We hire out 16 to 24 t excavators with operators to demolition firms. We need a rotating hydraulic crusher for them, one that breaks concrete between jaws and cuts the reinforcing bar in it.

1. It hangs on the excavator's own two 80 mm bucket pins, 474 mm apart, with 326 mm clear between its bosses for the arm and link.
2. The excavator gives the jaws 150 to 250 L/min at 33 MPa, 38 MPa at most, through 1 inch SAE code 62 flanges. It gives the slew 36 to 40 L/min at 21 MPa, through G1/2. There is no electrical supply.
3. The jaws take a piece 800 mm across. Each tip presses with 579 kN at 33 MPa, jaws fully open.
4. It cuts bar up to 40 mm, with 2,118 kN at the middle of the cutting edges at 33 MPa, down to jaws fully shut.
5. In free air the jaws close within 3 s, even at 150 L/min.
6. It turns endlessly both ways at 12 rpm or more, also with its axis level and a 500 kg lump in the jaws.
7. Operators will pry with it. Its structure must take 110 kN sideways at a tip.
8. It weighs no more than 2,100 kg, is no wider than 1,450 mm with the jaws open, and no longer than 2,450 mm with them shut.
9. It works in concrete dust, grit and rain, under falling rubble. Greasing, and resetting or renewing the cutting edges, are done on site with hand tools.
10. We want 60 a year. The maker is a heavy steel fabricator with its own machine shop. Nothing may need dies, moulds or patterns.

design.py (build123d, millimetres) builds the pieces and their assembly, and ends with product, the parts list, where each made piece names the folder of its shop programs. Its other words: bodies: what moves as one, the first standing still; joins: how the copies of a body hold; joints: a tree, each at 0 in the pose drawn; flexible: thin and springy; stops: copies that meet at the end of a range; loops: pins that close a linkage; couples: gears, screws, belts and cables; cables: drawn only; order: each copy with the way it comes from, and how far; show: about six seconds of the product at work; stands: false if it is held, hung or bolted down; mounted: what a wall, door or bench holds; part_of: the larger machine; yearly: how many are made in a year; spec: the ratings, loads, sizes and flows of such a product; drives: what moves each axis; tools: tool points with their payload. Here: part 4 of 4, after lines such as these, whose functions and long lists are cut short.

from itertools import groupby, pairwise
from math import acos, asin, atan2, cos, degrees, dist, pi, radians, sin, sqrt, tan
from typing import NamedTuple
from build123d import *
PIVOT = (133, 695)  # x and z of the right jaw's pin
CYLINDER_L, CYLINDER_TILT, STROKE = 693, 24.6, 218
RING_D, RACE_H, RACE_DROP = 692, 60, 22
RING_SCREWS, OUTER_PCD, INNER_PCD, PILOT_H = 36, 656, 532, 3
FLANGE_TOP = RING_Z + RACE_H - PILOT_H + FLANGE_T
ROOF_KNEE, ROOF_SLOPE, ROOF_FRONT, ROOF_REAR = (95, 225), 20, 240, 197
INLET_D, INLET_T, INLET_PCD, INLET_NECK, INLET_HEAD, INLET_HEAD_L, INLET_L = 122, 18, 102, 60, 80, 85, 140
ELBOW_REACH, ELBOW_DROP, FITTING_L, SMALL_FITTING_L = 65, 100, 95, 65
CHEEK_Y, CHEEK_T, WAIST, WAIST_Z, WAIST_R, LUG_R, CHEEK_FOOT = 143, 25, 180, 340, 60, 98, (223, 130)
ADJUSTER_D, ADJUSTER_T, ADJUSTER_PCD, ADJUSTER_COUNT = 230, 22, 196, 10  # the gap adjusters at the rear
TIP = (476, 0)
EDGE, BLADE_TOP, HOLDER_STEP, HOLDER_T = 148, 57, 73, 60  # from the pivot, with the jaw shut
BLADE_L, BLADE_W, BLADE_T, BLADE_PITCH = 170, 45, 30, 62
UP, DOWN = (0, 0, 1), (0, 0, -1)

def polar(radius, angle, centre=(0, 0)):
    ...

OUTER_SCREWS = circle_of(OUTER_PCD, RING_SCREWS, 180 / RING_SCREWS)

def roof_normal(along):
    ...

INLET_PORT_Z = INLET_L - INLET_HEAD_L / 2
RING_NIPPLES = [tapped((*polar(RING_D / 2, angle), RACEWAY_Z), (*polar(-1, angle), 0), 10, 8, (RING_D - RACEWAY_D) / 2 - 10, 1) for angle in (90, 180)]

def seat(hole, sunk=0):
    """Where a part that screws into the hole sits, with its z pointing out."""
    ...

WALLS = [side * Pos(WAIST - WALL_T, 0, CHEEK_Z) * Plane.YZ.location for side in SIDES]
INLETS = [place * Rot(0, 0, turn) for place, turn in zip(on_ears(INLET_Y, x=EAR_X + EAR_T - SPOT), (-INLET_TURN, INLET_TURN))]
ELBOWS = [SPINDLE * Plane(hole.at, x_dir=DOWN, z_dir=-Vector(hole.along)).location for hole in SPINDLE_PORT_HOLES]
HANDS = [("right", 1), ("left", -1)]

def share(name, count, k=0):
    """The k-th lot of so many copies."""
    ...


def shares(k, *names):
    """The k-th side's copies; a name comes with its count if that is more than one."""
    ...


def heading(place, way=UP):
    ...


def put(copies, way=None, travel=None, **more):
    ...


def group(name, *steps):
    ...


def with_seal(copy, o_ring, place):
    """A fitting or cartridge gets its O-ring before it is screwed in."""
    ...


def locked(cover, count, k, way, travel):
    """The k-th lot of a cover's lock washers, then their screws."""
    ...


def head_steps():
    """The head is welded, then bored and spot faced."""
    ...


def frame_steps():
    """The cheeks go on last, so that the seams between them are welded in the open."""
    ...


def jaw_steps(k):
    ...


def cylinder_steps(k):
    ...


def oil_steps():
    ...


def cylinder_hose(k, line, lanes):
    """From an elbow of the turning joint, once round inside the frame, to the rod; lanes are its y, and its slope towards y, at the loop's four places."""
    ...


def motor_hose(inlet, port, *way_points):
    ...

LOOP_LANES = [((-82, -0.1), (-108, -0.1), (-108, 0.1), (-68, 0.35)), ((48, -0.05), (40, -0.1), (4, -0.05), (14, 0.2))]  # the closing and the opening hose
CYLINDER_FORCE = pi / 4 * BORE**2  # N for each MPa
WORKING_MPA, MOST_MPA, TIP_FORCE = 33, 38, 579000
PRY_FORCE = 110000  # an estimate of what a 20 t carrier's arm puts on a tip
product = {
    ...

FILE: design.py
    "drives": [  # trapped oil holds each axis; the relief valve holds the motor to 1140 N m, of which the gears lose 3 %
        {"joint": "slew", "by": ["Motor case-1", "Motor shaft-1"], "rated": 6320, "peak": 6320, "speed": 88},
        *[{"joint": f"{hand} stroke", "by": shares(k, "Rod", "Barrel"), "rated": round(WORKING_MPA * CYLINDER_FORCE), "peak": round(MOST_MPA * CYLINDER_FORCE), "speed": 108}
          for k, (hand, _) in enumerate(HANDS)],
    ],
    "tools": [{"on": f"Tooth plate-{k + 1}", "at": [way * TIP[0], 0, TIP[1]], "payload_kg": 250} for k, (_, way) in enumerate(HANDS)],  # an estimate: half of a lump held in the jaws
    # The tool has no electrics. The carrier feeds it, and stops it by centring its valves:
    #   jaw circuit, 33 MPa (38 at most), 150 to 250 L/min: inlet blocks, transfer pipes, speed-up valve, turning joint, four DN19 hoses, both cylinders in parallel
    #   slew circuit, 21 MPa, 36 to 40 L/min: slew inlets, two DN12 hoses, twin relief valve, motor
    "cables": [
        *[cylinder_hose(k, line, lanes) for k in (0, 1) for line, lanes in enumerate(LOOP_LANES)],
        motor_hose(1, 2, ((-20, -178, 45), (1, 0.05, -0.45)), ((72, -162, 20), (1, 0.5, -0.1)), ((134, -70, 20), (0.15, 1, 0.05)), ((124, 15, 38), (-0.25, 1, 0.2))),
        motor_hose(0, 3, ((15, -182, 92), (-1, 0, 0.2)), ((-80, -152, 114), (-1, 0.8, 0.25)), ((-112, -60, 136), (0.15, 1, 0.22)), ((-45, 8, 166), (1, 0.2, 0.1)),
                   ((50, 14, 164), (1, 0.3, -0.2))),
    ],
    "order": [
        *frame_steps(),
        group("ring", put(["Outer race-1", "Inner race-1"]), put("Upper seal-1", in_place="wound"), put("Lower seal-1", in_place="wound"),  # it is bought with its seals in
              *[put(f"Ring nipple-{k + 1}", heading(seat(hole)), 30) for k, hole in enumerate(RING_NIPPLES)]),
        put("@ring", UP, 40), put(share("Inner screw", RING_SCREWS), UP, 120),
        *head_steps(), put("@head", UP, 40), put(["Access plug-1", "Gear nipple-1"], UP, 30),
        *[put(f"Outer screw-{k + 1}", path=[[0, 0, -81], [*way, 0]])  # the frame is slewed to bring each under the driver, clear of the cheeks
          for k, (x, y) in enumerate(OUTER_SCREWS) for way in [(150 if x > 0 else -150, 0) if abs(y) < CHEEK_Y else (0, 200 if y > 0 else -200)]],
        *oil_steps(),
        *[with_seal(*lot) for lot in zip(share("Elbow", 4), share("Elbow O-ring", 4), ELBOWS)],
        *[put(f"@Elbow-{k + 1}", path=[[21 * x, 21 * y, 0], [0, 0, -190], [-96 * x, -96 * y, 0], [400, 0, 0]])  # its stud goes in first
          for k, (x, y, _) in enumerate(map(heading, ELBOWS))],
        put("Drive fork-1", path=[[0, 0, -200], [0, -40, 0], [400, 0, 0]]), *[put(screw, path=[[0, 0, -200], [400, 0, 0]]) for screw in share("Fork screw", 4)],
        *[step for k, place in enumerate(WALLS) for step in (put(f"Side cover-{k + 1}", heading(place), 220), *locked("Side", 4, k, heading(place), 220))],
        *[step for k in (0, 1) for step in (*cylinder_steps(k), *jaw_steps(k))],
        put(shares(0, ("Pivot cap", 2), "Hatch cover"), (0, -1, 0), 220), put(shares(0, ("Cap lock washer", 12), ("Hatch lock washer", 4)), (0, -1, 0), 240),
        put(shares(0, ("Cap screw", 12), ("Hatch screw", 4), ("Pin nipple", 2)), (0, -1, 0), 240),
        put(share("Adjuster shim", 2), (0, 1, 0), 220), put([*share("Adjuster", 2), "Hatch cover-2"], (0, 1, 0), 220),
        put([*share("Adjuster lock washer", 2 * ADJUSTER_COUNT), *share("Hatch lock washer", 4, 1)], (0, 1, 0), 240),
        put([*share("Adjuster screw", 2 * ADJUSTER_COUNT), *shares(1, ("Hatch screw", 4), ("Pin nipple", 2))], (0, 1, 0), 240),
        put("Motor hood-1", (0, 1, 0), 220), *locked("Hood", 4, 0, (0, 1, 0), 220),
        put("Roof-1", (0, *polar(1, 150)), 500, turn={"at": [0, ROOF_KNEE[0] + ROOF_REAR, FLANGE_TOP + 150], "axis": [1, 0, 0], "angle": -30}),  # it is swung in between the bosses
        *locked("Roof", 4, 0, (0, *roof_normal(-1)), 25), *locked("Roof", 4, 1, UP, 25),
    ],
    "show": [
        {"move": {"right stroke": STROKE, "left stroke": STROKE}, "seconds": 2.1},
        {"move": {"slew": 90}, "seconds": 1.5},
        {"move": {"right stroke": 0, "left stroke": 0, "slew": 180}, "seconds": 2.5},
    ],
    "stands": False,
    "mounted": ["Ear-1", "Left ear-1"],
    "part_of": "excavator",
    "spec": {
        "grams": 1690000,
        "size": [1292, RING_D, None],
        "loads": [
            {"joint": "right jaw", "newton_metres": round(TIP_FORCE * dist(PIVOT, TIP) / 1000)},  # the two jaws bite against each other
            {"on": "Tooth plate-1", "newtons": PRY_FORCE, "way": [0, 1, 0], "at": [TIP[0], 0, TIP[1] + 20]},
            *[{"in": barrel, "bar": 10 * MOST_MPA} for barrel in share("Barrel", 2)],
        ],
        "work": [{"drive": "right stroke", "by": "fluid", "out": "right jaw", "travel": 35, "newtons": 2118000 * (BLADE_TOP + BLADE_L / 2),
                  "rated": round(WORKING_MPA * CYLINDER_FORCE)}],
        "mates": [["Slew inlet-1", "G1/2"], ["Slew inlet-2", "G1/2"]],
        "flows": [{"of": "oil", "bar": 10 * MOST_MPA, "in": list((INLETS[1 - line] * Pos(0, INLET_HEAD / 4, INLET_PORT_Z)).position),
                   "out": list((ELBOWS[2 * line] * Pos(ELBOW_DROP / 2, 0, ELBOW_REACH)).position), "bore": 15} for line in (0, 1)],
    },
}
